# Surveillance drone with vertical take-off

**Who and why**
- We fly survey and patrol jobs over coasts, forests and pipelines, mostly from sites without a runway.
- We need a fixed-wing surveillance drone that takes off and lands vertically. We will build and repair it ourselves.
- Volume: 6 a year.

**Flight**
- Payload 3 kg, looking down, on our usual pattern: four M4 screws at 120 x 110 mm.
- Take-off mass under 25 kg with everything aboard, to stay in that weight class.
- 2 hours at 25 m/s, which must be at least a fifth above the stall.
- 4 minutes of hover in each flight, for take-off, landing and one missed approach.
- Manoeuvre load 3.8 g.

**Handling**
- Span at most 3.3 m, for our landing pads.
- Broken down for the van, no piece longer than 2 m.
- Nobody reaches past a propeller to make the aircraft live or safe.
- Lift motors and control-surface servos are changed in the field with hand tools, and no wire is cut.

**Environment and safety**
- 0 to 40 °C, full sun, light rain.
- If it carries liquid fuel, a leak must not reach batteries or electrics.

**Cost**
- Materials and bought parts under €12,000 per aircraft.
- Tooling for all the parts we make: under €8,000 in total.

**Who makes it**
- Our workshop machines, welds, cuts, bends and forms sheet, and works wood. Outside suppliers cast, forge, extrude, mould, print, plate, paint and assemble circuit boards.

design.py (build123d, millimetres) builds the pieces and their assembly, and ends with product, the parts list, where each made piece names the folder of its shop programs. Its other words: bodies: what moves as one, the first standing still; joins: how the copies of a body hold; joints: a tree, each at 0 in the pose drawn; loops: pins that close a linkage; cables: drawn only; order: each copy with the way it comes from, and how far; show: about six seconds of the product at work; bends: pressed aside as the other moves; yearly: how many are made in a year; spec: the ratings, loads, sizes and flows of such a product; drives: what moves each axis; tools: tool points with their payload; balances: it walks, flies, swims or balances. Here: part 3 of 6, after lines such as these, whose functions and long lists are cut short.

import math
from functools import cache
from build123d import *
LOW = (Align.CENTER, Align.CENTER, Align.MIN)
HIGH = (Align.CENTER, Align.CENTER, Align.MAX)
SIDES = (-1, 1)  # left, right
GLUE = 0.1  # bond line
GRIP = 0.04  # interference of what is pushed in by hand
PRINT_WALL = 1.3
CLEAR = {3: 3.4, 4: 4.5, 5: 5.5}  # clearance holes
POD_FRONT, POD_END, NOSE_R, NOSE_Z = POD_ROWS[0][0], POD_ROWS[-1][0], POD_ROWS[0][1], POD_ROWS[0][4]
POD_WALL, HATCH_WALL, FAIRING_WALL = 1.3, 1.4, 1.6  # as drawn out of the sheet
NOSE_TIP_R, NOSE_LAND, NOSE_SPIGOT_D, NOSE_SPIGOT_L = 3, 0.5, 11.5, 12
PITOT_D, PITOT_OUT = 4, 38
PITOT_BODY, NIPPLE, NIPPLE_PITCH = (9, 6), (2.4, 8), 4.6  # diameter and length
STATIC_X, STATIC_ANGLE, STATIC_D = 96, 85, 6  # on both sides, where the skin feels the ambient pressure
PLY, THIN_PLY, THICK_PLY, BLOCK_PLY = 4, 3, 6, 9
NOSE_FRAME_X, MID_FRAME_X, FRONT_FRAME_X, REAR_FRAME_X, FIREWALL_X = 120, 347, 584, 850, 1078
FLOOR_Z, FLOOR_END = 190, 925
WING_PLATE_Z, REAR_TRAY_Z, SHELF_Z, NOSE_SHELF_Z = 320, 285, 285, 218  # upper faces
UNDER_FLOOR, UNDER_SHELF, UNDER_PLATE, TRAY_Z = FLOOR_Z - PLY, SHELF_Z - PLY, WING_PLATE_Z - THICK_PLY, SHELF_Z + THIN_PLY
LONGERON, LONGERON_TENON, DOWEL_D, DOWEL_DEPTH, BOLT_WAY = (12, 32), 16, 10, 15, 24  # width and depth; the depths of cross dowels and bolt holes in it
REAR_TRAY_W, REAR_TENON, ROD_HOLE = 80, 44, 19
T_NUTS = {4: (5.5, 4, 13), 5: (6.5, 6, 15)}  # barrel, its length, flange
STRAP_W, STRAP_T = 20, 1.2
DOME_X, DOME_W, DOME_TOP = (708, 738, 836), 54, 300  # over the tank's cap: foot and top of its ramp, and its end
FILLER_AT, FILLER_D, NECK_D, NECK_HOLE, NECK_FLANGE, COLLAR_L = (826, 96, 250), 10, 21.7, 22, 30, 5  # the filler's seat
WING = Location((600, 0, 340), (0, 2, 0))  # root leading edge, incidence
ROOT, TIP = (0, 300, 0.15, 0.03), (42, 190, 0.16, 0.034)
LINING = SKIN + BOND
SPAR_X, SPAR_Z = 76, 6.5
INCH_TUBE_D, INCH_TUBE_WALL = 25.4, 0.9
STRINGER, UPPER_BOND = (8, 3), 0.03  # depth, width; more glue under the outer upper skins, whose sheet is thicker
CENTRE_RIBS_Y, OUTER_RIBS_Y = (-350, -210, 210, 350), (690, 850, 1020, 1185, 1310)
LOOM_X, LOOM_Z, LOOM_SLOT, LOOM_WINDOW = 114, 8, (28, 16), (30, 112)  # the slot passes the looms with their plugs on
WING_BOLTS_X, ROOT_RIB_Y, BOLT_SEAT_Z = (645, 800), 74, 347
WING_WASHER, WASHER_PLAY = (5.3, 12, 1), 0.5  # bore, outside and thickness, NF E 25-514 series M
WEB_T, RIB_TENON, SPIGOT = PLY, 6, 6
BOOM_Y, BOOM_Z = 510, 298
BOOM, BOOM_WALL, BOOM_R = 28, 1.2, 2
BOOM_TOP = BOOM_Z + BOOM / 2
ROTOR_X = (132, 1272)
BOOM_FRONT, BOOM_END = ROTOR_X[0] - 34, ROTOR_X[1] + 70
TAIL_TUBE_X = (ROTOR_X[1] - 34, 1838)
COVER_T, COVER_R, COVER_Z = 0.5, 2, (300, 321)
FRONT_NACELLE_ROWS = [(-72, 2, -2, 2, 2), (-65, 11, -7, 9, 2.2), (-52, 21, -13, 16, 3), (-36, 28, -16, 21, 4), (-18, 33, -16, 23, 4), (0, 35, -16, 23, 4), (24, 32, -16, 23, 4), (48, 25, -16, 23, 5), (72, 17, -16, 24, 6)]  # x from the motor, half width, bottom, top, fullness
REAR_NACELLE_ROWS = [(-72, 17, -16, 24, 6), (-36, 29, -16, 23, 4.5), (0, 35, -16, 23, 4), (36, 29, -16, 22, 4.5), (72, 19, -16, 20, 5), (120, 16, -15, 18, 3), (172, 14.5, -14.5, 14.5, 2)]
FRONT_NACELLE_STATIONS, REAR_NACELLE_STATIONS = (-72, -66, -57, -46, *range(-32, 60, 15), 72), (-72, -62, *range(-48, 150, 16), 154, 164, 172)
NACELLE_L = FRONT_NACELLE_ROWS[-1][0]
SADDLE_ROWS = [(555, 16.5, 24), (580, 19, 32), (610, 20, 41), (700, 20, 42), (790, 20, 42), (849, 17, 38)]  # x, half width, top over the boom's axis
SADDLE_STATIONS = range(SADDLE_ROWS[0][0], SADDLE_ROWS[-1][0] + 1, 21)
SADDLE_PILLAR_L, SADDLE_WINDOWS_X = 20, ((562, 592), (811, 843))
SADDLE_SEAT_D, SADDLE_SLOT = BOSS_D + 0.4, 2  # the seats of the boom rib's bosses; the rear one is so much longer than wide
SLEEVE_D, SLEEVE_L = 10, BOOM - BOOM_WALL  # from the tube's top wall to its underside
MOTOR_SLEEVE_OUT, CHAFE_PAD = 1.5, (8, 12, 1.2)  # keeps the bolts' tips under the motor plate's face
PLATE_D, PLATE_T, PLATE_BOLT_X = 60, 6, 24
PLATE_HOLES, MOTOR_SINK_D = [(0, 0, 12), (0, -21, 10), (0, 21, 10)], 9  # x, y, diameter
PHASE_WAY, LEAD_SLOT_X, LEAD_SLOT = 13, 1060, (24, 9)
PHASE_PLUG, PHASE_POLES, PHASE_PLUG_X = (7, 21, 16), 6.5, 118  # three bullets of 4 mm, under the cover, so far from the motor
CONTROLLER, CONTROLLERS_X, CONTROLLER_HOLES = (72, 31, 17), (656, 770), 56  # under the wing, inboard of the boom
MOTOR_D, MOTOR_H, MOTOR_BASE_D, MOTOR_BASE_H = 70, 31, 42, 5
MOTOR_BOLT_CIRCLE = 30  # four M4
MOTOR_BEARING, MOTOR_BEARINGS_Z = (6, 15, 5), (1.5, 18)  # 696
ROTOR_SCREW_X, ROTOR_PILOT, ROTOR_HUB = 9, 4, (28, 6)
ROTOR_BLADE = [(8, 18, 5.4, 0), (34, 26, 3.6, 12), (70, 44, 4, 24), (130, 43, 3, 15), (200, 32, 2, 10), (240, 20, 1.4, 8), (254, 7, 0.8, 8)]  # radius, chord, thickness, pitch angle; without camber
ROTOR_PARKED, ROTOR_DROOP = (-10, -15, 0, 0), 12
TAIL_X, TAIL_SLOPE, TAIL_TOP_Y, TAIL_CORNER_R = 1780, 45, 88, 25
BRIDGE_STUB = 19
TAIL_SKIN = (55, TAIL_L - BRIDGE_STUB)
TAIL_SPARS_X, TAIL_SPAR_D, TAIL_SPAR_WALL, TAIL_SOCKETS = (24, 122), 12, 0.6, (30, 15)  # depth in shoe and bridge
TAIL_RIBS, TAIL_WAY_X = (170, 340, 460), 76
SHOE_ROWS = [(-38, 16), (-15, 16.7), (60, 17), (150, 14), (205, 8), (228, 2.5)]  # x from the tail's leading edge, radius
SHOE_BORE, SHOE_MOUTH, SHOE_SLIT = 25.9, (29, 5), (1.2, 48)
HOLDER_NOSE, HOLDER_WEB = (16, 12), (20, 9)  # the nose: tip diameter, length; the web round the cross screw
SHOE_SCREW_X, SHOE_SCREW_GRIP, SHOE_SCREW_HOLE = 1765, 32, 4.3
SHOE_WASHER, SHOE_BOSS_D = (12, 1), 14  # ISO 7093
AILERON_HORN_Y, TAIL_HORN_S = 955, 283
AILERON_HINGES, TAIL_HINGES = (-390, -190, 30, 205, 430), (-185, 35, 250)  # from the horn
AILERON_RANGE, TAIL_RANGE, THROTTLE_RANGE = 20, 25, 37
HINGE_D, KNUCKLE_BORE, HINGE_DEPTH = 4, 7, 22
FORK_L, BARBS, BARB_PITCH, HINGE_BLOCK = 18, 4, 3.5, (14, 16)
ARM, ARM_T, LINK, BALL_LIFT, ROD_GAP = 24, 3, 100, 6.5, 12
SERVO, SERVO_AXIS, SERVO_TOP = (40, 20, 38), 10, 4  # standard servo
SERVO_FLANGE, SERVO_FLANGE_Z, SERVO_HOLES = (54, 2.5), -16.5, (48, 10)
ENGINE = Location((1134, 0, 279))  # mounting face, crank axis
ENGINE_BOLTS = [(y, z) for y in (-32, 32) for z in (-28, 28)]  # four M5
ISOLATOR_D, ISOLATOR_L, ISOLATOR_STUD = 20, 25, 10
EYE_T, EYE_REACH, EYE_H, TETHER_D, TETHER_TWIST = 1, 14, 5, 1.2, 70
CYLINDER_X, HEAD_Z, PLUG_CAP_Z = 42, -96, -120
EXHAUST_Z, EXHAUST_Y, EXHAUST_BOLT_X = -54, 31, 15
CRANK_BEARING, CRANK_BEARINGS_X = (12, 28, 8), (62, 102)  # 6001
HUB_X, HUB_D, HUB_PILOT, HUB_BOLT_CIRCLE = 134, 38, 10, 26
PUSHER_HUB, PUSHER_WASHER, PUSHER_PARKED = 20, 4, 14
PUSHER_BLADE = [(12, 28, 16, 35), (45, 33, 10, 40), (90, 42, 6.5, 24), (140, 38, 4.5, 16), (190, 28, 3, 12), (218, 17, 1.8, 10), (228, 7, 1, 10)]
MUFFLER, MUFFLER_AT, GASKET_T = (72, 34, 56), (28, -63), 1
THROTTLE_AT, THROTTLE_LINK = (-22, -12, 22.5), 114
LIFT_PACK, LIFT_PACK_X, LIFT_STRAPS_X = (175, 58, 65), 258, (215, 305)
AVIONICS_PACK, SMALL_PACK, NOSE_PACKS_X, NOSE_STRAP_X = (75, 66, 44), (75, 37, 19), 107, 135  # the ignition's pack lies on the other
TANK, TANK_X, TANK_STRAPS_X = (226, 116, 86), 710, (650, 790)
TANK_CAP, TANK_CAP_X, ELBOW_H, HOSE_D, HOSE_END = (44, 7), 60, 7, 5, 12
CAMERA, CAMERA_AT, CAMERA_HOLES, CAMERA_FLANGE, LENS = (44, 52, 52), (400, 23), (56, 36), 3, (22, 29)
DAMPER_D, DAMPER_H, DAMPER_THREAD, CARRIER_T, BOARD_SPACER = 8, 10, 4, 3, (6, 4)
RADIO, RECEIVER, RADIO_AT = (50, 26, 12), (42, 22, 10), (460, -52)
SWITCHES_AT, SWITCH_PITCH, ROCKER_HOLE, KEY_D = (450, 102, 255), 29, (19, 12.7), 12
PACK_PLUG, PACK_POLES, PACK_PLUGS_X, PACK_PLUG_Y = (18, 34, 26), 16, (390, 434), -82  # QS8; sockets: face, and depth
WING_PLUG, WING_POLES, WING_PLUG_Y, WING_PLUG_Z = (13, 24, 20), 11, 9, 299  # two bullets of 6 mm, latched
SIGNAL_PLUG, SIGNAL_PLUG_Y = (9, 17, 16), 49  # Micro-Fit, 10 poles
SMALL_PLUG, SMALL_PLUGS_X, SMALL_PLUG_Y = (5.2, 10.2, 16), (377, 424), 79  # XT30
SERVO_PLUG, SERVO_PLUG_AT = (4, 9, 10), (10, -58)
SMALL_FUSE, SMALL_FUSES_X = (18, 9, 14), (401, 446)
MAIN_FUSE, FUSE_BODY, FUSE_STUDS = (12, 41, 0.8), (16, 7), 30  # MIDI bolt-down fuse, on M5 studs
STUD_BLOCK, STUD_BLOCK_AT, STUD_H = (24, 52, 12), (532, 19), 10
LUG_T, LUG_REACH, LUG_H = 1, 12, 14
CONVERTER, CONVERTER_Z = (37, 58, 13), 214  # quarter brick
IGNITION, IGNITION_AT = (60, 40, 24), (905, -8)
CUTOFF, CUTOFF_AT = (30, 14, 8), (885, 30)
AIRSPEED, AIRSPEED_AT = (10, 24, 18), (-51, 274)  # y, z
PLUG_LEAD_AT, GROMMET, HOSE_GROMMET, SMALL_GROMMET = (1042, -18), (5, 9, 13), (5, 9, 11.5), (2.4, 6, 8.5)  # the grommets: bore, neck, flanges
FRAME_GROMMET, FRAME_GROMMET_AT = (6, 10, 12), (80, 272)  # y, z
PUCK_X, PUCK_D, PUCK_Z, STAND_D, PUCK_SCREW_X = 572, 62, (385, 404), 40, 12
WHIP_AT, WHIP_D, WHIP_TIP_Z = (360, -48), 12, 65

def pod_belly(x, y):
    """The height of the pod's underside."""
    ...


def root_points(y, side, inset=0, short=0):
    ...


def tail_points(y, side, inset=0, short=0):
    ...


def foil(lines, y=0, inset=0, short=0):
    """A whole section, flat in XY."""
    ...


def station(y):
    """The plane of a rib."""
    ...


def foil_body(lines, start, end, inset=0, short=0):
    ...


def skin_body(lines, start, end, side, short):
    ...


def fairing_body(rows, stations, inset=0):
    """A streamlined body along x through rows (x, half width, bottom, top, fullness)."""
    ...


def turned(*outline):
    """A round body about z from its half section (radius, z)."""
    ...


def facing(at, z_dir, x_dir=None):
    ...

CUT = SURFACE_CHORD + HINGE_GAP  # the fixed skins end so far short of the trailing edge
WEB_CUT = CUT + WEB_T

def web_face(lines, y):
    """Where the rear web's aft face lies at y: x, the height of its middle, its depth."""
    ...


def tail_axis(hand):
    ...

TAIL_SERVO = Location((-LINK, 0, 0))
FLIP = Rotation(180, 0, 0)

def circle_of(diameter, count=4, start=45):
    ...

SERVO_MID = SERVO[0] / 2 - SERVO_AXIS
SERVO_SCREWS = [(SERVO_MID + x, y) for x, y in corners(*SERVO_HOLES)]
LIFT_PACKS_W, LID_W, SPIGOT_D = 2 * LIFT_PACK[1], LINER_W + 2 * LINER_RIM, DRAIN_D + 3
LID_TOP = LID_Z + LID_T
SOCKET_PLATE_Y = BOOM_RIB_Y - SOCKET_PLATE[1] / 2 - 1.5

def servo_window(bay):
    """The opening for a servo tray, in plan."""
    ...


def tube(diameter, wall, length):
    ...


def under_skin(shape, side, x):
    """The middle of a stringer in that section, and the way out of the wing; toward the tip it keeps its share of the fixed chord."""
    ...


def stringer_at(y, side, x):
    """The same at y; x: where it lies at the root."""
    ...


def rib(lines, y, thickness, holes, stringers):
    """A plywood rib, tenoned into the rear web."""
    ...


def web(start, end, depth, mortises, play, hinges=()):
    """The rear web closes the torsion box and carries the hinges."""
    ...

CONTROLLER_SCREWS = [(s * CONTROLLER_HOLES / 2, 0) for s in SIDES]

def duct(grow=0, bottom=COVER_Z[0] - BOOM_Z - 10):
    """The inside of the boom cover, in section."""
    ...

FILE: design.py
def nacelle(rows, stations, room, collars, socket, toward):
    """A hollow fairing round a motor plate; toward: the way to the wing."""
    with BuildPart() as hollow:
        add(fairing_body(rows, [x for x in stations if room[0] - 18 < x < room[1] + 18], PRINT_WALL + 0.2))
        with Locations((sum(room) / 2, 0, 0)):
            Box(room[1] - room[0], 100, 100, mode=Mode.INTERSECT)
        with Locations(*[(x, 0, 0) for x in collars]):
            Box(6, 100, 100, mode=Mode.SUBTRACT)
    with BuildPart() as piece:
        add(fairing_body(rows, stations))
        add(hollow.part, mode=Mode.SUBTRACT)
        with BuildSketch(Plane.YZ.offset(socket)):
            RectangleRounded(BOOM + 2 * GLUE, BOOM + 2 * GLUE, BOOM_R)
        extrude(amount=toward * 200, mode=Mode.SUBTRACT)
        with Locations((0, 0, BOOM / 2 - 2)):
            Cylinder(PLATE_D / 2 + 0.4, 20, align=LOW, mode=Mode.SUBTRACT)
            with Locations((toward * PLATE_D / 2, 0, 0)):
                Box(34, PHASE_WAY, 20, align=LOW, mode=Mode.SUBTRACT)
            with Locations((toward * NACELLE_L, 0, 0)):
                Box(NACELLE_L, PHASE_PLUG[1] + 1, 9.5, align=LOW, mode=Mode.SUBTRACT)
        with Locations(*[(s * PLATE_BOLT_X, 0, 0) for s in SIDES]):
            Cylinder(SLEEVE_D / 2 + 0.5, 30, align=HIGH, mode=Mode.SUBTRACT)
    return piece.part


def make_front_nacelle():
    socket = BOOM_FRONT - ROTOR_X[0]
    return nacelle(FRONT_NACELLE_ROWS, FRONT_NACELLE_STATIONS, (socket - 2, NACELLE_L - 6), [socket + 1], socket, 1)


def make_rear_nacelle():
    socket = BOOM_END - ROTOR_X[1]
    with BuildPart() as piece:
        add(nacelle(REAR_NACELLE_ROWS, REAR_NACELLE_STATIONS, (6 - NACELLE_L, socket), [socket - 3], socket, -1))
        with Locations(Plane.YZ):
            Cylinder(INCH_TUBE_D / 2 + GLUE, 200, align=LOW, mode=Mode.SUBTRACT)
    return piece.part


def make_motor_plate():
    with BuildPart() as plate:
        Cylinder(PLATE_D / 2, PLATE_T, align=LOW)
        for x, y, diameter in PLATE_HOLES:
            with Locations((x, y)):
                Hole(diameter / 2)
        with Locations(*[(s * PLATE_BOLT_X, 0) for s in SIDES]):
            Hole(2.5)
        with Locations(FLIP):
            with Locations(*circle_of(MOTOR_BOLT_CIRCLE)):
                CounterSinkHole(CLEAR[4] / 2, MOTOR_SINK_D / 2, counter_sink_angle=90)
    return plate.part


def boom_saddle(hand):
    """Between wing and boom: two pillars as wide as the tube carry the bolts, and the leads enter by two windows on the inboard side.

    The boom rib's front boss places it in a round seat; the rear boss lies in a slot, and only lines it up.
    """
    skirt, seat, (front, rear) = COVER_Z[0] - BOOM_Z, WING_PLATE_Z - BOOM_Z, WING_BOLTS_X
    wing = Pos(0, 0, -BOOM_Z) * WING
    with BuildPart() as saddle:
        add(fairing_body([(x, half, 2 * skirt - top - 8, top, 7) for x, half, top in SADDLE_ROWS], SADDLE_STATIONS))
        split(bisect_by=Plane.XY.offset(skirt))
        add(wing * foil_body(root_points, -BOOM, BOOM, -0.2), mode=Mode.SUBTRACT)
        with Locations(wing * Pos(4, 0, -1)):
            Box(ROOT[1], 2 * BOOM, 40, align=(Align.MIN, Align.CENTER, Align.MIN), mode=Mode.SUBTRACT)
        extrude(Plane.YZ * duct(), amount=BOOM_END, dir=(1, 0, 0), mode=Mode.SUBTRACT)
        with BuildSketch(Plane.XY.offset(BOOM / 2)):
            with Locations(*[(x, 0) for x in WING_BOLTS_X]):
                Rectangle(SADDLE_PILLAR_L, BOOM + 1)
        extrude(amount=COVER_Z[1] - BOOM_TOP)
        for width, depth in ((SADDLE_SEAT_D, 30), (CLEAR[5], -seat)):  # seats and bolt holes
            with BuildSketch(Plane.XY.offset(seat)):
                with Locations((front, 0)):
                    Circle(width / 2)
                with Locations((rear, 0)):
                    SlotOverall(width + SADDLE_SLOT, width)
            extrude(amount=depth, mode=Mode.SUBTRACT)
        for start, end in SADDLE_WINDOWS_X:
            with Locations((start, 0, BOOM / 2)):
                Box(end - start, BOOM, 7.5, align=(Align.MIN, Align.MAX, Align.MIN), mode=Mode.SUBTRACT)
        if hand < 0:
            mirror(about=Plane.XZ, mode=Mode.REPLACE)
    return saddle.part


def make_left_boom_saddle():
    return boom_saddle(-1)


def make_right_boom_saddle():
    return boom_saddle(1)


# ---------------------------------------------------------------- tail

TAIL_SPAN = TAIL_SKIN[1] - TAIL_SKIN[0]


def make_tail_outer_skin():
    return skin_body(tail_points, GLUE - TAIL_SPAN / 2, TAIL_SPAN / 2 - GLUE, 1, CUT)


def tail_inner_skin(hand):
    with BuildPart() as skin:
        add(skin_body(tail_points, TAIL_SKIN[0] + GLUE, TAIL_SKIN[1] - GLUE, -1, CUT))
        extrude(servo_window(tail_axis(1) * TAIL_SERVO), amount=40, both=True, mode=Mode.SUBTRACT)
        if hand < 0:
            mirror(about=Plane.XZ, mode=Mode.REPLACE)
    return skin.part


def make_left_tail_inner_skin():
    return tail_inner_skin(1)


def make_right_tail_inner_skin():
    return tail_inner_skin(-1)


TAIL_SPAR_L = TAIL_SPAN + sum(TAIL_SOCKETS) - 1


def make_tail_spar():
    return tube(TAIL_SPAR_D, TAIL_SPAR_WALL, TAIL_SPAR_L)


def make_tail_rib():
    return rib(tail_points, 0, THIN_PLY, [*((x, 0, TAIL_SPAR_D + GLUE) for x in TAIL_SPARS_X), *((TAIL_WAY_X + x, 0, 15) for x in (-23, 0, 23))], {})


def make_tail_web():
    return web(TAIL_SKIN[0] + GLUE - TAIL_HORN_S, TAIL_SKIN[1] - GLUE - TAIL_HORN_S, web_face(tail_points, 0)[2] + 2 * GLUE, [s - TAIL_HORN_S for s in TAIL_RIBS], 0, TAIL_HINGES)


def panel_end(depth):
    """What joins a tail panel, which lies toward +y: the opening, and the hollow spigot with two spar bosses that stands in it."""
    spars = [(x, 0) for x in TAIL_SPARS_X]
    with BuildPart() as opening:
        extrude(station(-3) * foil(tail_points, 0, LINING + PRINT_WALL, WEB_CUT + 2), amount=3 + SPIGOT, dir=(0, 1, 0))
    with BuildPart() as spigot:
        extrude(station(0) * foil(tail_points, 0, LINING, WEB_CUT + 0.5), amount=SPIGOT, dir=(0, 1, 0))
        add(opening.part, mode=Mode.SUBTRACT)
        for start, end, across in ((SPIGOT, 0, 19.6), (0, 7 - depth, 21.8)):  # webs tie the bosses to both walls
            with BuildSketch(station(start)):
                with Locations(*spars):
                    Rectangle(2, across)
            extrude(amount=start - end)
        with BuildSketch(station(SPIGOT)):
            with Locations(*spars):
                Circle(TAIL_SPAR_D / 2 + 1.5)
        extrude(amount=SPIGOT + depth + 1.5)
        with BuildSketch(station(SPIGOT)):
            with Locations(*spars):
                Circle(TAIL_SPAR_D / 2 + GLUE)
        extrude(amount=SPIGOT + depth, mode=Mode.SUBTRACT)
    return opening.part, spigot.part


def make_tail_bridge():
    """The flat top with both corners, built along the left panel."""
    run = 2 * TAIL_TOP_Y * math.cos(math.radians(TAIL_SLOPE))
    opening, spigot = panel_end(TAIL_SOCKETS[1])
    ends = [Location((0, -BRIDGE_STUB, 0), (180, 0, 0)), Location((0, run, -run - BRIDGE_STUB), (-90, 0, 0))]
    with BuildPart() as bridge:
        for inset, stub, short, mode in ((0, BRIDGE_STUB, 0, Mode.ADD), (PRINT_WALL, BRIDGE_STUB - 2, 16, Mode.SUBTRACT)):
            with BuildLine() as path:
                FilletPolyline((0, -stub, 0), (0, 0, 0), (0, run, -run), (0, run, -run - stub), radius=TAIL_CORNER_R)
            sweep(station(-stub) * foil(tail_points, 0, inset, short), path.wire(), mode=mode)
        with Locations(*ends):
            add(opening, mode=Mode.SUBTRACT)
            add(spigot)
    return bridge.part


def shoe_body(rows):
    with BuildPart() as body:
        with BuildSketch():
            with BuildLine():
                outline = Spline(*rows)
                Polyline(outline @ 1, (rows[-1][0], 0), (rows[0][0], 0), outline @ 0)
            make_face()
        revolve(axis=Axis.X)
    return body.part


def tail_shoe(hand):
    """Hollow, and carries the foot of a panel. It slides loosely onto the tail tube until the cone seats; the cross screw, on wide washers, then draws its slit shut with 1 N m."""
    opening, spigot = panel_end(TAIL_SOCKETS[0])
    (mouth, lead_in), (tip, cone), bore = SHOE_MOUTH, HOLDER_NOSE, SHOE_BORE / 2
    front, socket = SHOE_ROWS[0][0], TAIL_TUBE_X[1] - TAIL_X
    with BuildPart() as room:
        add(shoe_body([(x, radius - PRINT_WALL) for x, radius in SHOE_ROWS[:-1]]))
        split(bisect_by=Plane.YZ.offset(socket))
        add(foil_body(tail_points, 2, TAIL_SKIN[0] - 2, PRINT_WALL, 16))
        with Locations(Plane.YZ.offset(socket + cone)):
            Cylinder(SHOE_ROWS[2][1] - 0.5, 150, align=HIGH, mode=Mode.SUBTRACT)
    cross = Location((SHOE_SCREW_X - TAIL_X, 0, 0), (90 - TAIL_SLOPE, 0, 0))
    with BuildPart() as shoe:
        add(shoe_body(SHOE_ROWS))
        add(foil_body(tail_points, 1, TAIL_SKIN[0]))
        with Locations(cross):
            Cylinder(SHOE_BOSS_D / 2, SHOE_SCREW_GRIP)
        add(room.part, mode=Mode.SUBTRACT)
        with Locations((0, TAIL_SKIN[0], 0)):
            add(opening, mode=Mode.SUBTRACT)
            add(spigot)
        with Locations(Plane.YZ):
            add(turned((0, front), (mouth / 2, front), (bore, front + lead_in), (bore, socket + 1), (INCH_TUBE_D / 2, socket + 1), (tip / 2 + GLUE, socket + cone), (0, socket + cone)), mode=Mode.SUBTRACT)
        with Locations(cross):
            Hole(SHOE_SCREW_HOLE / 2)
            Box(SHOE_SLIT[1], 20, SHOE_SLIT[0], align=(Align.CENTER, Align.MAX, Align.CENTER), mode=Mode.SUBTRACT)
            with Locations(*[Location((0, 0, s * SHOE_SCREW_GRIP / 2), (90 - s * 90, 0, 0)) for s in SIDES]):
                Cylinder(SHOE_BOSS_D / 2, 6, align=LOW, mode=Mode.SUBTRACT)
        if hand < 0:
            mirror(about=Plane.XZ, mode=Mode.REPLACE)
    return shoe.part


def make_left_tail_shoe():
    return tail_shoe(1)


def make_right_tail_shoe():
    return tail_shoe(-1)


# ---------------------------------------------------------------- standard parts

KEYS = {3: 2.5, 4: 3, 5: 4}

CAP_HEADS, BUTTON_HEADS = {3: 5.5, 4: 7, 5: 8.5}, {3: (5.7, 1.65), 4: (7.6, 2.2), 5: (9.5, 2.75)}
FLANGE_T = 1.2


def screw(d, length, head, key):
    """head: its outline (radius, z) from the shank up to the top."""
    with BuildPart() as piece:
        add(turned((0, -length), (0.38 * d, -length), (d / 2, 0.12 * d - length), *head, (0, head[-1][1])))
        with BuildSketch(Plane.XY.offset(head[-1][1])):
            RegularPolygon(key / 2, 6, major_radius=False)
        extrude(amount=-0.35 * d, mode=Mode.SUBTRACT)
    return piece.part


def cap_screw(d, length):
    r = CAP_HEADS[d] / 2
    return screw(d, length, [(d / 2, 0), (r, 0), (r, 0.9 * d), (r - 0.08 * d, d)], KEYS[d])


def button_screw(d, length):
    across, high = BUTTON_HEADS[d]
    return screw(d, length, [(d / 2, 0), (across / 2, 0), (across / 2, 0.15 * high), (0.45 * across, 0.4 * high), (0.2 * across, high)], 0.6 * d)


def tapping_screw(d, length, across, high):
    with BuildPart() as piece:
        add(turned((0, -length), (0.3 * d, -length), (d / 2, 0.3 * d - length), (d / 2, 0), (across / 2, 0), (across / 2, 0.6 * high), (0.3 * across, high), (0, high)))
        with BuildSketch(Plane.XY.offset(high)):
            for turn in (0, 90):
                Rectangle(across / 2, d / 5, rotation=turn)
        extrude(amount=-high / 2, mode=Mode.SUBTRACT)
    return piece.part


def ring(bore, outside, height, bottom=0):
    return turned((bore / 2, bottom), (outside / 2, bottom), (outside / 2, bottom + height), (bore / 2, bottom + height))


def nut(d, flats, height):
    with BuildPart() as piece:
        with BuildSketch():
            RegularPolygon(flats / 2, 6, major_radius=False)
            Circle(d / 2, mode=Mode.SUBTRACT)
        extrude(amount=height)
    return piece.part


def t_nut(d):
    barrel, length, flange = T_NUTS[d]
    return turned((d / 2, -length), (barrel / 2, -length), (barrel / 2, 0), (flange / 2, 0), (flange / 2, FLANGE_T), (d / 2, FLANGE_T))


def make_leg_bolt():
    return button_screw(5, 30)


def make_wing_bolt():
    return cap_screw(5, 55)


def make_hatch_bolt():
    return cap_screw(5, 35)


def make_boom_bolt():
    return button_screw(5, 60)


def make_plate_bolt():
    return button_screw(5, 35)


def make_engine_bolt():
    return cap_screw(5, 20)


def make_muffler_bolt():
    return cap_screw(5, 45)


def make_long_screw():
    return cap_screw(4, 35)


def make_shoe_screw():
    return cap_screw(4, 40)


def make_payload_screw():
    return button_screw(4, 16)


def make_frame_screw():
    return button_screw(4, 10)


def make_motor_screw():
    return screw(4, 10, [(2, -2.48), (4.48, 0)], 2.5)


def make_lock_screw():
    return cap_screw(5, 20)


def make_rotor_screw():
    return cap_screw(3, 12)


def make_puck_screw():
    return button_screw(3, 8)


def make_small_screw():
    return button_screw(3, 6)


def make_damper_screw():
    return button_screw(3, 6)


def make_board_screw():
    return button_screw(3, 12)


def make_controller_screw():
    return button_screw(3, 6)


def make_camera_screw():
    return button_screw(4, 8)


def make_cover_screw():
    return tapping_screw(2.2, 4.5, 4.2, 1.83)


def make_servo_screw():
    return tapping_screw(2.9, 9.5, 5.5, 2.4)


def make_tray_screw():
    return tapping_screw(2.2, 6.5, 4.2, 1.83)


def make_jam_nut():
    return nut(3, 5.5, 2.4)


def make_board_nut():
    return nut(3, 5.5, 2.4)


def make_shoe_nut():
    return nut(4, 7, 5)


def make_stud_nut():
    return nut(5, 8, 6.2)


def make_board_spacer():
    return ring(3.2, *BOARD_SPACER)


def make_shoe_washer():
    return ring(SHOE_SCREW_HOLE, *SHOE_WASHER)


def make_wing_washer():
    return ring(*WING_WASHER)


def make_cross_dowel():
    """Its thread lies along z."""
    with BuildPart() as dowel:
        with Locations(Plane.XZ):
            Cylinder(DOWEL_D / 2, LONGERON[0])
            with Locations((0, 0, LONGERON[0] / 2)):
                Box(1.2, DOWEL_D, 1.5, align=HIGH, mode=Mode.SUBTRACT)
        Hole(2.5)
    return dowel.part


def make_large_t_nut():
    return t_nut(5)


def make_small_t_nut():
    return t_nut(4)


def make_horn_insert():
    return ring(3, 4, 4, -4)


# ---------------------------------------------------------------- lift drives

STATOR_D, STATOR_Z, STATOR_TEETH, MAGNETS, BELL_Z, BELL_HUB_Z = 60, (8, 23), 24, 28, 6, 24
RACE_GAP = 0.1


def race(bearing, inner):
    """One ring of a ball bearing."""
    bore, outside, width = bearing
    middle = bore + (outside - bore) / 3
    return ring(bore, middle, width) if inner else ring(middle + 2 * RACE_GAP, outside, width)


def make_lift_stator():
    _, outside, width = MOTOR_BEARING
    low, high = MOTOR_BEARINGS_Z
    with BuildPart() as stator:
        Cylinder(MOTOR_BASE_D / 2, MOTOR_BASE_H, align=LOW)
        Cylinder(outside / 2 + 2, high + width, align=LOW)
        with BuildSketch(Plane.XY.offset(STATOR_Z[0])):
            Circle(STATOR_D / 2 - 9)
            with PolarLocations(STATOR_D / 2 - 5.5, STATOR_TEETH):
                Rectangle(10, 4.2)
            with PolarLocations(15, 6):
                Circle(3, mode=Mode.SUBTRACT)
        extrude(amount=STATOR_Z[1] - STATOR_Z[0])
        Hole(outside / 2 - 1.2)
        Cylinder(outside / 2, low + width, align=LOW, mode=Mode.SUBTRACT)
        with Locations((0, 0, high)):
            Cylinder(outside / 2, width, align=LOW, mode=Mode.SUBTRACT)
        with Locations(*circle_of(MOTOR_BOLT_CIRCLE)):
            Hole(2)
    return stator.part


def make_lift_bell():
    """With magnets, shaft, and the pilot and threads for the rotor."""
    shaft, rim = MOTOR_BEARING[0] / 2, MOTOR_D / 2
    low, top = MOTOR_BEARINGS_Z[0], MOTOR_BEARINGS_Z[1] + MOTOR_BEARING[2]
    with BuildPart() as bell:
        add(turned((0, low - 0.8), (shaft + 1, low - 0.8), (shaft + 1, low), (shaft, low), (shaft, top), (shaft + 1, top), (shaft + 1, BELL_HUB_Z),
                   (ROTOR_HUB[0] / 2, BELL_HUB_Z), (ROTOR_HUB[0] / 2, MOTOR_H - 2), (rim - 2, MOTOR_H - 6), (rim - 2, BELL_Z), (rim, BELL_Z), (rim, MOTOR_H - 5),
                   (ROTOR_HUB[0] / 2, MOTOR_H), (ROTOR_PILOT / 2, MOTOR_H), (ROTOR_PILOT / 2, MOTOR_H + 4), (0, MOTOR_H + 4)))
        with BuildSketch(Plane.XY.offset(STATOR_Z[0])):
            with PolarLocations(rim - 3, MAGNETS):
                Rectangle(3, 5)
        extrude(amount=STATOR_Z[1] - STATOR_Z[0])
        with Locations((0, 0, BELL_HUB_Z - 1)):
            with PolarLocations(23, 6, 30):
                Cylinder(6, 10, align=LOW, mode=Mode.SUBTRACT)
            with Locations(*[(s * ROTOR_SCREW_X, 0) for s in SIDES]):
                Cylinder(1.5, 10, align=LOW, mode=Mode.SUBTRACT)
    return bell.part


def make_motor_outer_ring():
    return race(MOTOR_BEARING, False)


def make_motor_inner_ring():
    return race(MOTOR_BEARING, True)


def propeller(rows, hub_d, hub_h, pilot, holes, hole_d, droop=0):
    """Two blades along x, which pull toward +z when they turn clockwise."""
    with BuildPart() as blade:
        for radius, chord, thickness, pitch in rows:
            with BuildSketch(Plane(origin=(radius, 0, hub_h / 2 - droop * (radius / rows[-1][0]) ** 2), x_dir=(0, 1, 0), z_dir=(1, 0, 0))):
                Ellipse(chord / 2, thickness / 2, rotation=-pitch)
        loft()
    with BuildPart() as piece:
        Cylinder(hub_d / 2, hub_h, align=LOW)
        with PolarLocations(0, 2):
            add(blade.part)
        for z, align in ((0, HIGH), (hub_h, LOW)):
            with Locations((0, 0, z)):
                Cylinder(hub_d / 2 + 1, 10, align=align, mode=Mode.SUBTRACT)
        Hole((pilot + GLUE) / 2)
        with Locations(*holes):
            Hole(hole_d / 2)
    return piece.part


ROTOR_SCREWS = [(s * ROTOR_SCREW_X, 0) for s in SIDES]


@cache
def make_clockwise_rotor():
    return propeller(ROTOR_BLADE, *ROTOR_HUB, ROTOR_PILOT, ROTOR_SCREWS, 3.2, ROTOR_DROOP)


def make_anticlockwise_rotor():
    with BuildPart() as rotor:
        add(make_clockwise_rotor())
        mirror(about=Plane.XZ, mode=Mode.REPLACE)
    return rotor.part


def make_speed_controller():
    """A finned case, screwed down on its base."""
    length, width, height = CONTROLLER
    with BuildPart() as controller:
        Box(length, width, height, align=LOW)
        fillet(controller.edges().filter_by(Axis.Z), 2)
        with Locations((0, 0, height)):
            with GridLocations(0, 4, 1, 6):
                Box(length, 2, 3, align=HIGH, mode=Mode.SUBTRACT)
        with Locations(*CONTROLLER_SCREWS):
            Cylinder(1.5, 6, align=LOW, mode=Mode.SUBTRACT)
    return controller.part


# ---------------------------------------------------------------- engine

LUG_D, BACKPLATE_T, CASE_D, NOSE_D, NOSE_END = 12, 10, 58, 38, 112
BARREL_D, FIN, FIN_PITCH, FINS = 42, (58, 56, 1.4), 4.6, 12
CARBURETTOR, FUEL_INLET, HALL_AT = (28, 28, 34), (-22, 22, -4), (104, 0, 24)
PUSHER_SCREWS = circle_of(HUB_BOLT_CIRCLE)
MUFFLER_BOLTS = [(CYLINDER_X + s * EXHAUST_BOLT_X, EXHAUST_Z) for s in SIDES]
STUB_D, STUB_END_Z, PLUG_CAP_X = 16, -124, 2


def make_engine():
    """Crankcase, finned cylinder and rear carburettor."""
    (bore, outside, width), (near, far) = CRANK_BEARING, CRANK_BEARINGS_X
    shaft_x, shaft_y, lever_z = THROTTLE_AT
    with BuildPart() as engine:
        with BuildSketch(Plane.YZ):
            for y, z in ENGINE_BOLTS[:2]:
                SlotCenterPoint((0, 0), (y, z), LUG_D)
        extrude(amount=BACKPLATE_T)
        with Locations(Plane.YZ):
            add(turned((0, 0), (CASE_D / 2, 0), (CASE_D / 2, near), (NOSE_D / 2 + 2, near + 12), (NOSE_D / 2, NOSE_END), (0, NOSE_END)))
        with Locations((CYLINDER_X, 0, HEAD_Z)):
            Cylinder(BARREL_D / 2, -HEAD_Z - 10, align=LOW)
        for k in range(FINS):
            with BuildSketch(Plane.XY.offset(HEAD_Z + k * FIN_PITCH)):
                with Locations((CYLINDER_X, 0)):
                    RectangleRounded(*FIN[:2], 12)
            extrude(amount=FIN[2])
        with BuildSketch(station(EXHAUST_Y)):
            with Locations((CYLINDER_X, EXHAUST_Z)):
                RectangleRounded(2 * EXHAUST_BOLT_X + 11, 18, 4)
        extrude(amount=EXHAUST_Y)
        with Locations((shaft_x, shaft_y, 0)):
            Box(*CARBURETTOR)
            Cylinder(5, lever_z - ARM_T / 2 - 0.5, align=LOW)
            with Locations((-shaft_x, 0, 0)):
                Box(-shaft_x, 24, 30, align=(Align.MAX, Align.CENTER, Align.CENTER))
            with Locations(Plane.YZ):
                Cylinder(10, 20, align=HIGH)
            with Locations(*[(s * 5, 0, -CARBURETTOR[2] / 2) for s in SIDES]):
                Cylinder(2.5, 12, align=HIGH)
        with Locations(Location(FUEL_INLET, (90, 0, 0))):
            Cylinder(2, 22, align=LOW)
        with Locations(HALL_AT):
            Box(12, 14, 8, align=HIGH)
        with Locations(Plane.YZ):
            add(turned((0, 8), (CASE_D / 2 - 4, 8), (CASE_D / 2 - 4, near - 2), (outside / 2, near - 2), (outside / 2, near + width), (outside / 2 - 2, near + width),
                       (outside / 2 - 2, far), (outside / 2, far), (outside / 2, far + width), (bore / 2 + 0.2, far + width), (bore / 2 + 0.2, NOSE_END), (0, NOSE_END)), mode=Mode.SUBTRACT)
            with Locations(*ENGINE_BOLTS):
                Cylinder(CLEAR[5] / 2, BACKPLATE_T, align=LOW, mode=Mode.SUBTRACT)
        with Locations(Location((8, shaft_y, 0), (0, 90, 0))):
            Cylinder(7, 60, align=HIGH, mode=Mode.SUBTRACT)
        with Locations((shaft_x, shaft_y, lever_z)):
            Cylinder(2.55, lever_z + 12, align=HIGH, mode=Mode.SUBTRACT)
            with Locations((0, 0, -8.9)):
                Cylinder(3.6, 2.2, align=HIGH, mode=Mode.SUBTRACT)
        with Locations((CYLINDER_X, 0, HEAD_Z)):
            Cylinder(5, 10, align=LOW, mode=Mode.SUBTRACT)
            with Locations((0, 0, 10)):
                Cylinder(BARREL_D / 2 - 3, -HEAD_Z - 10, align=LOW, mode=Mode.SUBTRACT)
        with Locations(Location((CYLINDER_X, EXHAUST_Y, EXHAUST_Z), (-90, 0, 0))):
            Box(18, 11, EXHAUST_Y, align=HIGH, mode=Mode.SUBTRACT)
            with Locations(*[(s * EXHAUST_BOLT_X, 0) for s in SIDES]):
                Cylinder(2.5, 12, align=HIGH, mode=Mode.SUBTRACT)
    return engine.part


def make_crankshaft():
    """With its web and the propeller hub, whose face is z = 0."""
    shaft, near, nose = CRANK_BEARING[0] / 2, CRANK_BEARINGS_X[0] - HUB_X, NOSE_END + 1 - HUB_X
    with BuildPart() as crank:
        add(turned((0, near - 13), (22, near - 13), (22, near - 3), (shaft + 2, near - 3), (shaft + 2, near), (shaft, near), (shaft, nose), (HUB_D / 2 - 3, nose),
                   (HUB_D / 2, nose + 6), (HUB_D / 2, 0), (HUB_PILOT / 2, 0), (HUB_PILOT / 2, PUSHER_HUB + PUSHER_WASHER - 1), (0, PUSHER_HUB + PUSHER_WASHER - 1)))
        with Locations((15, 0, near - 13)):
            Cylinder(4.5, 12, align=HIGH)
        with Locations(*PUSHER_SCREWS):
            Cylinder(2, 13, align=HIGH, mode=Mode.SUBTRACT)
    return crank.part


def make_crank_outer_ring():
    return race(CRANK_BEARING, False)


def make_crank_inner_ring():
    return race(CRANK_BEARING, True)


def lever(hub_d):
    """A flat arm with a thread for the ball stud."""
    with BuildPart() as arm:
        with BuildSketch():
            Circle(hub_d / 2)
            SlotCenterPoint((ARM / 2, 0), (ARM, 0), 7)
            with Locations((ARM, 0)):
                Circle(1.5, mode=Mode.SUBTRACT)
        extrude(amount=ARM_T / 2, both=True)
    return arm.part


def make_throttle_lever():
    with BuildPart() as throttle:
        add(lever(10))
        Cylinder(2.5, THROTTLE_AT[2] + 11, align=HIGH)
        with Locations((0, 0, -9)):
            Cylinder(3.5, 2, align=HIGH)
        with Locations(Location((0, 0, -THROTTLE_AT[2]), (90, THROTTLE_RANGE + 8, 0))):
            Cylinder(6.6, 0.8)
    return throttle.part


def make_spark_plug():
    with BuildPart() as plug:
        Cylinder(5, 8.5, align=LOW)
        with BuildSketch():
            RegularPolygon(7, 6, major_radius=False)
        extrude(amount=-9)
        Cylinder(4, HEAD_Z - PLUG_CAP_Z, align=HIGH)
    return plug.part


def make_plug_cap():
    """Its origin is the plug's terminal; the lead leaves forward."""
    with BuildPart() as cap:
        Sphere(8.5)
        Cylinder(8.5, 13, align=LOW)
        with Locations(Rotation(0, -90, 0)):
            Cone(8, 4.5, CYLINDER_X - PLUG_CAP_X, align=LOW)
        Cylinder(3.85, 13, align=LOW, mode=Mode.SUBTRACT)
    return cap.part


MUFFLER_Y = EXHAUST_Y + GASKET_T


def make_muffler():
    length, width, height = MUFFLER
    stub = (MUFFLER_AT[0] - length / 2 + STUB_D / 2 + 1, MUFFLER_Y + width / 2, STUB_END_Z)
    with BuildPart() as muffler:
        for wall, mode in ((0, Mode.ADD), (1.5, Mode.SUBTRACT)):
            with BuildSketch(station(MUFFLER_Y + wall)):
                with Locations(MUFFLER_AT):
                    RectangleRounded(length - 2 * wall, height - 2 * wall, 9 - wall)
            extrude(amount=2 * wall - width, mode=mode)
            with Locations(stub):
                Cylinder(STUB_D / 2 - wall, MUFFLER_AT[1] - STUB_END_Z, align=LOW, mode=mode)
        with Locations(*[Location((x, MUFFLER_Y, z), (-90, 0, 0)) for x, z in MUFFLER_BOLTS]):
            Cylinder(4.5, width, align=LOW)
            Cylinder(CLEAR[5] / 2, width, align=LOW, mode=Mode.SUBTRACT)
        with Locations((CYLINDER_X, MUFFLER_Y, EXHAUST_Z)):
            Box(18, 6, 11, mode=Mode.SUBTRACT)
    return muffler.part


def make_exhaust_gasket():
    with BuildPart() as gasket:
        with BuildSketch():
            RectangleRounded(2 * EXHAUST_BOLT_X + 11, 18, 4)
            Rectangle(18, 11, mode=Mode.SUBTRACT)
            with Locations(*[(s * EXHAUST_BOLT_X, 0) for s in SIDES]):
                Circle(CLEAR[5] / 2, mode=Mode.SUBTRACT)
        extrude(amount=GASKET_T)
    return gasket.part


def make_pusher_propeller():
    return propeller(PUSHER_BLADE, HUB_D + 2, PUSHER_HUB, HUB_PILOT, PUSHER_SCREWS, 4.3)


def make_pusher_washer():
    with BuildPart() as washer:
        Cylinder(HUB_D / 2, PUSHER_WASHER, align=LOW)
        chamfer(washer.edges().filter_by(GeomType.CIRCLE).sort_by(Axis.Z)[-1], 1)
        Hole((HUB_PILOT + GLUE) / 2)
        with Locations(*PUSHER_SCREWS):
            Hole(2.15)
    return washer.part


# ---------------------------------------------------------------- servos, links and hinges

SPLINE_D, SPLINE_TEETH, OUTPUT_DEPTH = 6, 25, 12
BALL_D, STUD_L, SOCKET_L = 6, 4, ROD_GAP + 9


def spline():
    with BuildSketch() as teeth:
        Polygon(*[p for pair in zip(circle_of(SPLINE_D, SPLINE_TEETH, 0), circle_of(SPLINE_D - 0.6, SPLINE_TEETH, 180 / SPLINE_TEETH)) for p in pair], align=None)
    return teeth.sketch


def make_servo():
    length, width, height = SERVO
    with BuildPart() as servo:
        with BuildSketch(Plane.XY.offset(-SERVO_TOP)):
            with Locations((SERVO_MID, 0)):
                RectangleRounded(length, width, 1.5)
        extrude(amount=-height)
        with BuildSketch(Plane.XY.offset(SERVO_FLANGE_Z)):
            with Locations((SERVO_MID, 0)):
                RectangleRounded(SERVO_FLANGE[0], width - 1, 1.5)
            with Locations(*SERVO_SCREWS):
                Circle(1.7, mode=Mode.SUBTRACT)
        extrude(amount=SERVO_FLANGE[1])
        with Locations((0, 0, -SERVO_TOP)):
            Cylinder(6.5, 1.2, align=LOW)
        add(turned((0, 0), (3.05, 0), (3.05, 3.1 - OUTPUT_DEPTH), (7.1, 3.1 - OUTPUT_DEPTH), (7.1, -0.1 - OUTPUT_DEPTH), (0, -0.1 - OUTPUT_DEPTH)), mode=Mode.SUBTRACT)
    return servo.part


def make_servo_output():
    with BuildPart() as output:
        add(turned((0, -2.2), (3, -2.2), (3, 3 - OUTPUT_DEPTH), (7, 3 - OUTPUT_DEPTH), (7, -OUTPUT_DEPTH), (0, -OUTPUT_DEPTH)))
        extrude(Plane.XY.offset(-2.2) * spline(), amount=2.5, dir=(0, 0, 1))
        Cylinder(1.5, 12, mode=Mode.SUBTRACT)
    return output.part


def make_servo_arm():
    with BuildPart() as arm:
        add(lever(10))
        Cylinder(4.5, 2.2, align=HIGH)
        extrude(Plane.XY.offset(-2.2) * spline(), amount=2.5, dir=(0, 0, 1), mode=Mode.SUBTRACT)
        Hole(1.6)
    return arm.part


def make_ball_stud():
    seat = ARM_T / 2 - BALL_LIFT
    with BuildPart() as stud:
        Sphere(BALL_D / 2)
        Cylinder(1.5, STUD_L - seat, align=HIGH)
        with BuildSketch(Plane.XY.offset(seat)):
            RegularPolygon(2.5, 6, major_radius=False)
        extrude(amount=1.5)
    return stud.part


def make_ball_socket():
    with BuildPart() as socket:
        Cylinder(BALL_D / 2 + 1.5, 3.6)
        with Locations(Plane.YZ):
            add(turned((0, 2), (1.8, 2), (1.8, 5), (2.8, ROD_GAP - 3), (2.8, SOCKET_L), (1.5, SOCKET_L), (1.5, ROD_GAP - 2), (0, ROD_GAP - 2)))
        Sphere(BALL_D / 2 + 0.04, mode=Mode.SUBTRACT)
    return socket.part


def make_push_rod():
    return turned((0, 0), (1.5, 0), (1.5, 2 * ROD_GAP - LINK), (0, 2 * ROD_GAP - LINK))


def make_throttle_rod():
    return turned((0, 0), (1.5, 0), (1.5, 2 * ROD_GAP - THROTTLE_LINK), (0, 2 * ROD_GAP - THROTTLE_LINK))


def make_hinge_fork():
    radius = HINGE_D / 2
    barbs = [(r, BARB_PITCH * k + z - FORK_L) for k in range(BARBS) for r, z in ((radius - 0.4, 0), (radius, 1.5), (radius, BARB_PITCH))]
    with BuildPart() as fork:
        with Locations(Plane.YZ):
            add(turned((0, -FORK_L), *barbs[:-1], (radius, 0), (0, 0)))
        with Locations(Plane.XZ):
            Cylinder(1.8, HINGE_D)
            Cylinder(2.3, 1.8, mode=Mode.SUBTRACT)
            Cylinder(0.6, HINGE_D)
    return fork.part


def make_hinge_tongue():
    with BuildPart() as tongue:
        with Locations(Plane.YZ.offset(2.4)):
            Cylinder(HINGE_D / 2, HINGE_DEPTH - 2.4, align=LOW)
        with BuildSketch(Plane.XZ):
            Circle(1.8)
            Rectangle(3, 2.4, align=(Align.MIN, Align.CENTER))
            Circle(0.65, mode=Mode.SUBTRACT)
        extrude(amount=0.8, both=True)
    return tongue.part


# ---------------------------------------------------------------- equipment

SOCKET_PROUD, PLUG_L, PLUG_NOSE = 8, 10, 6
SMA_D, KEY_DEPTH = 6.35, 22


def block(size, radius=2):
    with BuildPart() as piece:
        with BuildSketch():
            RectangleRounded(*size[:2], radius)
        extrude(amount=size[2])
    return piece.part


def strap(*stack):
    """A hook-and-loop strap across x, drawn round what lies on z = 0; stack: width and top of each layer."""
    edge = [(stack[0][0] / 2, 0), *((width / 2, top) for width, top in stack)]
    with BuildPart() as piece:
        with BuildSketch(Plane.YZ):
            inside = Polygon(*edge, *[(-y, z) for y, z in edge[::-1]], align=None)
            offset(amount=STRAP_T)
            add(inside, mode=Mode.SUBTRACT)
        extrude(amount=STRAP_W / 2, both=True)
    return piece.part


def make_lift_pack():
    return block(LIFT_PACK, 4)


def make_avionics_pack():
    return block(AVIONICS_PACK)


def make_small_pack():
    return block(SMALL_PACK)


def make_pack_strap():
    return strap((LIFT_PACKS_W, LIFT_PACK[2] + PLY))


def make_small_pack_strap():
    return strap((AVIONICS_PACK[1], AVIONICS_PACK[2] + PLY), (SMALL_PACK[1], AVIONICS_PACK[2] + SMALL_PACK[2] + PLY))


def make_tank_strap():
    return strap((LID_W, LID_TOP - UNDER_FLOOR))


def make_dome_strap():
    return strap((LID_W, LID_TOP - UNDER_FLOOR), (DOME_W, DOME_TOP - UNDER_FLOOR))


def make_ignition_strap():
    return strap((IGNITION[1], IGNITION[2] + PLY))


ELBOW_Z, ELBOW_L, FILLER_THREAD = TANK[2] + TANK_CAP[1] + ELBOW_H, 18, 8
TANK_ELBOWS = [Location((TANK_CAP_X + x, y, ELBOW_Z), (0, 90 * toward, 0)) for x, y, toward in ((8, -7, 1), (-10, 0, -1), (8, 7, 1))]  # feed, vent, filler


def hose_end():
    """A barbed nipple 10 long for hose of 3 x 5, inside the nut that clamps the hose on it; z = 0 is its tip."""
    with BuildPart() as end:
        with BuildSketch():
            RegularPolygon(4, 6, major_radius=False)
        extrude(amount=-HOSE_END)
        add(turned((1.5, 0), (HOSE_D / 2 + 0.2, 0), (HOSE_D / 2 + 0.2, -10), (1.6, -10), (1.6, -3), (1.9, -3)), mode=Mode.SUBTRACT)
    return end.part


def make_fuel_tank():
    """With its cap and three elbows on top, above the fuel and within reach."""
    length, width, height = TANK
    with BuildPart() as tank:
        for wall, mode in ((0, Mode.ADD), (1.3, Mode.SUBTRACT)):
            with BuildPart(mode=mode) as form:
                with Locations((0, 0, height / 2)):
                    Box(length - 2 * wall, width - 2 * wall, height - 2 * wall)
                fillet(form.edges(), 10 - wall)
        with Locations((TANK_CAP_X, 0, height)):
            Cylinder(TANK_CAP[0] / 2, TANK_CAP[1], align=LOW)
        for elbow in TANK_ELBOWS:
            with Locations(elbow.position + (0, 0, 4.5)):
                Cylinder(4.5, ELBOW_H + 4.5, align=HIGH)
            with Locations(elbow):
                Cylinder(3, ELBOW_L - HOSE_END, align=LOW)
                add(Pos(0, 0, ELBOW_L) * hose_end())
                Cylinder(1.1, ELBOW_L, align=LOW, mode=Mode.SUBTRACT)
            with Locations(elbow.position + (0, 0, 1.5)):
                Cylinder(1.5, ELBOW_Z - height + 4, align=HIGH, mode=Mode.SUBTRACT)
    return tank.part


def make_fuel_filler():
    with BuildPart() as filler:
        add(turned((0, -FILLER_THREAD), (FILLER_D / 2, -FILLER_THREAD), (FILLER_D / 2, 0), (7.5, 0), (7.5, 2), (5, 2), (5, 4), (0, 4)))
        with Locations(FLIP):
            add(Pos(0, 0, FILLER_THREAD + HOSE_END) * hose_end())
            Cylinder(1.1, FILLER_THREAD + HOSE_END, align=LOW, mode=Mode.SUBTRACT)
    return filler.part


def make_filler_nut():
    return nut(FILLER_D, 13, 3)


def make_ignition_module():
    return block(IGNITION, 4)


def make_ignition_cutoff():
    return block(CUTOFF)


def grommet(sizes, wall):
    bore, neck, flange = (d / 2 for d in sizes)
    return turned((bore, -1.5), (flange - 1, -1.5), (flange, 0), (neck, 0), (neck, wall), (flange, wall), (flange - 1, wall + 1.5), (bore, wall + 1.5))


def make_grommet():
    return grommet(GROMMET, POD_WALL)


def make_frame_grommet():
    return grommet(FRAME_GROMMET, PLY)


def make_hose_grommet():
    return grommet(HOSE_GROMMET, THICK_PLY)


def make_lead_grommet():
    return grommet(SMALL_GROMMET, THICK_PLY)


def make_rod_boot():
    """Its foot is glued round the firewall's hole, and its tip is stretched over the throttle's rod; without its folds."""
    bore = ROD_HOLE / 2
    return turned((bore, 0), (bore + 2.5, 0), (bore + 2.5, 1), (bore + 0.8, 1), (bore + 0.8, 8), (2.4, 22), (2.4, 25), (1.35, 25), (1.35, 21.7), (bore, 7.7))


def make_chafe_pad():
    """Lies over the inner bolt's hole in the motor plate, and beds the phase wires."""
    return block(CHAFE_PAD, 1)


def make_slot_grommet():
    """z = 0 is the boom's top face."""
    length, width = LEAD_SLOT
    with BuildPart() as piece:
        for z, depth, grow in ((1.5, 1.5, 4), (0, BOOM_WALL, 0), (-BOOM_WALL, 1.5, 4)):
            with BuildSketch(Plane.XY.offset(z)):
                SlotOverall(length + grow, width + grow)
                SlotOverall(length - 4, width - 4, mode=Mode.SUBTRACT)
            extrude(amount=-depth)
    return piece.part


def make_camera():
    with BuildPart() as camera:
        add(block(CAMERA, 3))
        add(block((CAMERA_HOLES[0] + 10, CAMERA_HOLES[1] + 10, CAMERA_FLANGE), 5))
        Cylinder(LENS[0] / 2, LENS[1], align=HIGH)
        with GridLocations(*CAMERA_HOLES, 2, 2):
            Hole(CLEAR[4] / 2)
    return camera.part


def make_board_damper():
    far = DAMPER_H - DAMPER_THREAD
    return turned((0, DAMPER_THREAD), (1.5, DAMPER_THREAD), (1.5, 0), (DAMPER_D / 2, 0), (DAMPER_D / 2, DAMPER_H), (1.5, DAMPER_H), (1.5, far), (0, far))


def make_telemetry_radio():
    return block(RADIO)


def make_receiver():
    return block(RECEIVER)


def make_backup_converter():
    return block(CONVERTER)


NIPPLES = [(s * NIPPLE_PITCH / 2, 0) for s in SIDES]  # static pressure, total pressure


def make_airspeed_sensor():
    with BuildPart() as sensor:
        Box(*AIRSPEED, align=LOW)
        with Locations(*NIPPLES):
            Cylinder(NIPPLE[0] / 2, NIPPLE[1], align=HIGH)
    return sensor.part


PITOT_SEAT = POD_FRONT + NOSE_SPIGOT_L


def make_pitot_tube():
    """Takes only the total pressure."""
    radius, (body, length), (nipple, reach) = PITOT_D / 2, PITOT_BODY, NIPPLE
    back = -PITOT_SEAT - length
    return turned((0.6, back - reach), (nipple / 2, back - reach), (nipple / 2, back), (body / 2, back), (body / 2, -PITOT_SEAT), (radius, -PITOT_SEAT), (radius, PITOT_OUT - 2),
                  (radius - 0.8, PITOT_OUT), (0.6, PITOT_OUT))


PORT_SEAT, PORT_DEPTH = POD_WALL + 0.3, 8  # under the skin: the flange, and the nipples
PORT_TIPS = [Pos(0, 0, -PORT_DEPTH) * Rotation(0, turn, 0) * Pos(0, 0, NIPPLE[1] + 2) for turn in (-90, 130)]


def static_port(tips):
    """Glued in from inside, flush with the skin."""
    with BuildPart() as port:
        add(turned((0, 0), (STATIC_D / 2, 0), (STATIC_D / 2, -PORT_SEAT), (5, -PORT_SEAT), (5, -PORT_SEAT - 1), (2.5, -PORT_SEAT - 1), (2.5, -PORT_DEPTH - 2), (0, -PORT_DEPTH - 2)))
        with Locations(*tips):
            Cylinder(NIPPLE[0] / 2, NIPPLE[1] + 2, align=HIGH)
            Cylinder(0.6, NIPPLE[1] + 2, align=HIGH, mode=Mode.SUBTRACT)
        Cylinder(0.75, PORT_DEPTH + 1, align=HIGH, mode=Mode.SUBTRACT)
    return port.part


def make_static_port():
    return static_port(PORT_TIPS[:1])


def make_static_tee():
    return static_port(PORT_TIPS)


def make_satellite_antenna():
    height = PUCK_Z[1] - PUCK_Z[0]
    with BuildPart() as puck:
        Cylinder(PUCK_D / 2, height, align=LOW)
        fillet(puck.edges().filter_by(GeomType.CIRCLE).sort_by(Axis.Z)[-1], 5)
        chamfer(puck.edges().filter_by(GeomType.CIRCLE).sort_by(Axis.Z)[0], 2)
        with Locations(*[(s * PUCK_SCREW_X, 0) for s in SIDES]):
            Cylinder(1.5, 7, align=LOW, mode=Mode.SUBTRACT)
    return puck.part


def make_whip_antenna():
    length = FLOOR_Z - PLY - WHIP_TIP_Z
    return turned((0, -length), (1.5, -length), (2, 1 - length), (4.5, -30), (WHIP_D / 2, -24), (WHIP_D / 2, 0), (SMA_D / 2, 0), (SMA_D / 2, 11), (0, 11))


def make_antenna_nut():
    return nut(SMA_D, 8, 2)


def make_rocker_switch():
    with BuildPart() as switch:
        Box(21, 15, 2, align=LOW)
        Box(*ROCKER_HOLE, 11, align=HIGH)
        with Locations(*[(s * 3.5, 0, -11) for s in SIDES]):
            Box(0.8, 4.8, 6.1, align=HIGH)
        with BuildSketch(Plane.XZ):
            Polygon((-7.9, 2), (7.9, 2), (8.3, 3.1), (-7, 5.1), (-8.3, 3.1), align=None)
        extrude(amount=5, both=True)
    return switch.part


def make_key_switch():
    with BuildPart() as switch:
        add(turned((0, -KEY_DEPTH), (KEY_D / 2, -KEY_DEPTH), (KEY_D / 2, 0), (7.5, 0), (7.5, 2), (6, 3.5), (0, 3.5)))
        with Locations((0, 0, 3.5)):
            Box(6, 1.5, 8, align=HIGH, mode=Mode.SUBTRACT)
    return switch.part


def make_key_switch_nut():
    return nut(KEY_D, 14, 2.5)


def plug_nose(size, grip=0):
    """Keyed by two cut corners."""
    length, width, _ = size
    with BuildPart() as nose:
        Box(0.75 * length + grip, width - length / 4 + grip, PLUG_NOSE, align=HIGH)
        chamfer(nose.edges().filter_by(Axis.Z).group_by(Axis.Y)[-1], length / 6)
    return nose.part


def plug(size):
    with BuildPart() as piece:
        Box(*size[:2], PLUG_L, align=LOW)
        add(plug_nose(size, GRIP))
    return piece.part


def plug_socket(size, flange=False):
    """Its mouth is z = 0; the flange is glued on a shelf, frame or plate."""
    with BuildPart() as socket:
        Box(*size, align=HIGH)
        if flange:
            with Locations((0, 0, -SOCKET_PROUD)):
                Box(size[0] + 4, size[1] + 4, 2, align=LOW)
        add(plug_nose(size), mode=Mode.SUBTRACT)
    return socket.part


def make_pack_socket():
    return plug_socket(PACK_PLUG, True)


def make_pack_plug():
    return plug(PACK_PLUG)


def make_small_socket():
    return plug_socket(SMALL_PLUG, True)


def make_small_plug():
    return plug(SMALL_PLUG)


def make_wing_socket():
    return plug_socket(WING_PLUG, True)


def make_wing_plug():
    return plug(WING_PLUG)


def make_phase_socket():
    return plug_socket(PHASE_PLUG)


def make_phase_plug():
    return plug(PHASE_PLUG)


def make_servo_socket():
    return plug_socket(SERVO_PLUG)


def make_servo_plug():
    return plug(SERVO_PLUG)


def make_signal_socket():
    return plug_socket(SIGNAL_PLUG, True)


def make_signal_plug():
    return plug(SIGNAL_PLUG)


def fuse_holder():
    """Its flange lies on the shelf, and the blade fuse is drawn upward."""
    with BuildPart() as holder:
        Box(*SMALL_FUSE, align=HIGH)
        Box(SMALL_FUSE[0] + 4, SMALL_FUSE[1] + 4, 2, align=LOW)
        Box(11, 4, 8, align=LOW)
    return holder.part


def make_avionics_fuse():
    return fuse_holder()


def make_ignition_fuse():
    return fuse_holder()


STUDS = [(0, s * FUSE_STUDS / 2) for s in SIDES]
STUD_SEAT = STUD_BLOCK[2] + MAIN_FUSE[2]  # where the lowest lug lies


def stud_block(height):
    with BuildPart() as piece:
        add(block((*STUD_BLOCK[:2], height), 3))
        with Locations(*STUDS):
            Cylinder(2.5, STUD_SEAT + STUD_H, align=LOW)
    return piece.part


def make_fuse_holder():
    return stud_block(STUD_BLOCK[2])


def make_arming_switch():
    return stud_block(STUD_SEAT)


def make_main_fuse():
    with BuildPart() as fuse:
        add(block(MAIN_FUSE))
        Box(MAIN_FUSE[0], *FUSE_BODY, align=LOW)
        with Locations(*STUDS):
            Hole(CLEAR[5] / 2)
    return fuse.part


def make_stud_cap():
    """Pushed over a nut."""
    with BuildPart() as cap:
        Cylinder(6.5, STUD_H + 1, align=LOW)
        fillet(cap.edges().sort_by(Axis.Z)[-1], 1.5)
        with BuildSketch():
            RegularPolygon(4 - GRIP, 6, major_radius=False)
        extrude(amount=STUD_H - 0.5, mode=Mode.SUBTRACT)
    return cap.part


def make_ring_lug():
    with BuildPart() as lug:
        with BuildSketch():
            SlotCenterPoint((LUG_REACH / 2, 0), (LUG_REACH, 0), 10)
            Circle(2.65, mode=Mode.SUBTRACT)
        extrude(amount=LUG_T)
        with Locations((LUG_REACH, 0)):
            Cylinder(3.5, LUG_H, align=LOW)
    return lug.part


# ---------------------------------------------------------------- places

def placed(piece, places):
    return [place * piece for place in places]


def at(spots, z, turn=Location()):
    return [Pos(x, y, z) * turn for x, y in spots]


def each(frames, spots):
    return [frame * spot for frame in frames for spot in spots]


def rib_place(frame, middle, thickness=THIN_PLY):
    return frame * station(middle + thickness / 2).location


def web_place(frame, x, z=0, hand=1):
    """The web lies ahead of x."""
    return frame * facing((x - WEB_T * (hand > 0), 0, z), (hand, 0, 0), (0, hand, 0))


def on_belly(x, y):
    rise_x, rise_y = (pod_belly(x + dx, y + dy) - pod_belly(x, y) for dx, dy in ((1, 0), (0, 1)))
    return facing((x, y, pod_belly(x, y)), (-rise_x, -rise_y, 1))


def outer_ribs(number):
    return [rib_place(WING, s * (OUTER_RIBS_Y[number - 1] + THIN_PLY / 2)) for s in SIDES]


def stringer_place(hand, side, x, start):
    """z runs outward along the wing from start, and x toward the skin."""
    (near, _), (far, out) = (stringer_at(y, side, x) for y in (start, start + 100))
    run, out = Vector(far.X - near.X, hand * 100, far.Y - near.Y).normalized(), Vector(out.X, 0, out.Y)
    return WING * facing((near.X, hand * start, near.Y), run, out - run * out.dot(run))

def socket_plate_place(hand):
    middle, out = under_skin(ROOT, -1, LOOM_X)
    skin = middle + out * STRINGER[0] / 2
    return WING * facing((skin.X, hand * SOCKET_PLATE_Y, skin.Y), (-out.X, 0, -out.Y), (-hand * out.Y, 0, hand * out.X))


def along_spar(hand, y):
    """z points outward."""
    return WING * Location((SPAR_X, hand * y, SPAR_Z), (-90 * hand, 0, 0))


AFT, FORWARD, ACROSS = Rotation(0, 90, 0), Rotation(0, -90, 0), Plane.YZ.location
CARRIER_Z = TRAY_Z + DAMPER_H
BOARD_Z, POWER_BOARD_Z = CARRIER_Z + CARRIER_T + BOARD_SPACER[1], TRAY_Z + BOARD_SPACER[1]
ENGINE_POSTS = [Pos(FIREWALL_X, y, ENGINE.position.Z + z) * AFT for y, z in ENGINE_BOLTS]
ISOLATORS = each(ENGINE_POSTS, [Pos(0, 0, THICK_PLY + EYE_T)])
TETHER_EYES = [  # at the firewall, then at the standoffs
    place * Location((0, 0, along), (0, 0, math.copysign(twist if z > 0 else 180 - twist, y))) * turn
    for along, twist, turn in ((-EYE_T, 0, Location()), (ISOLATOR_L + EYE_T, TETHER_TWIST, FLIP)) for place, (y, z) in zip(ISOLATORS, ENGINE_BOLTS)]
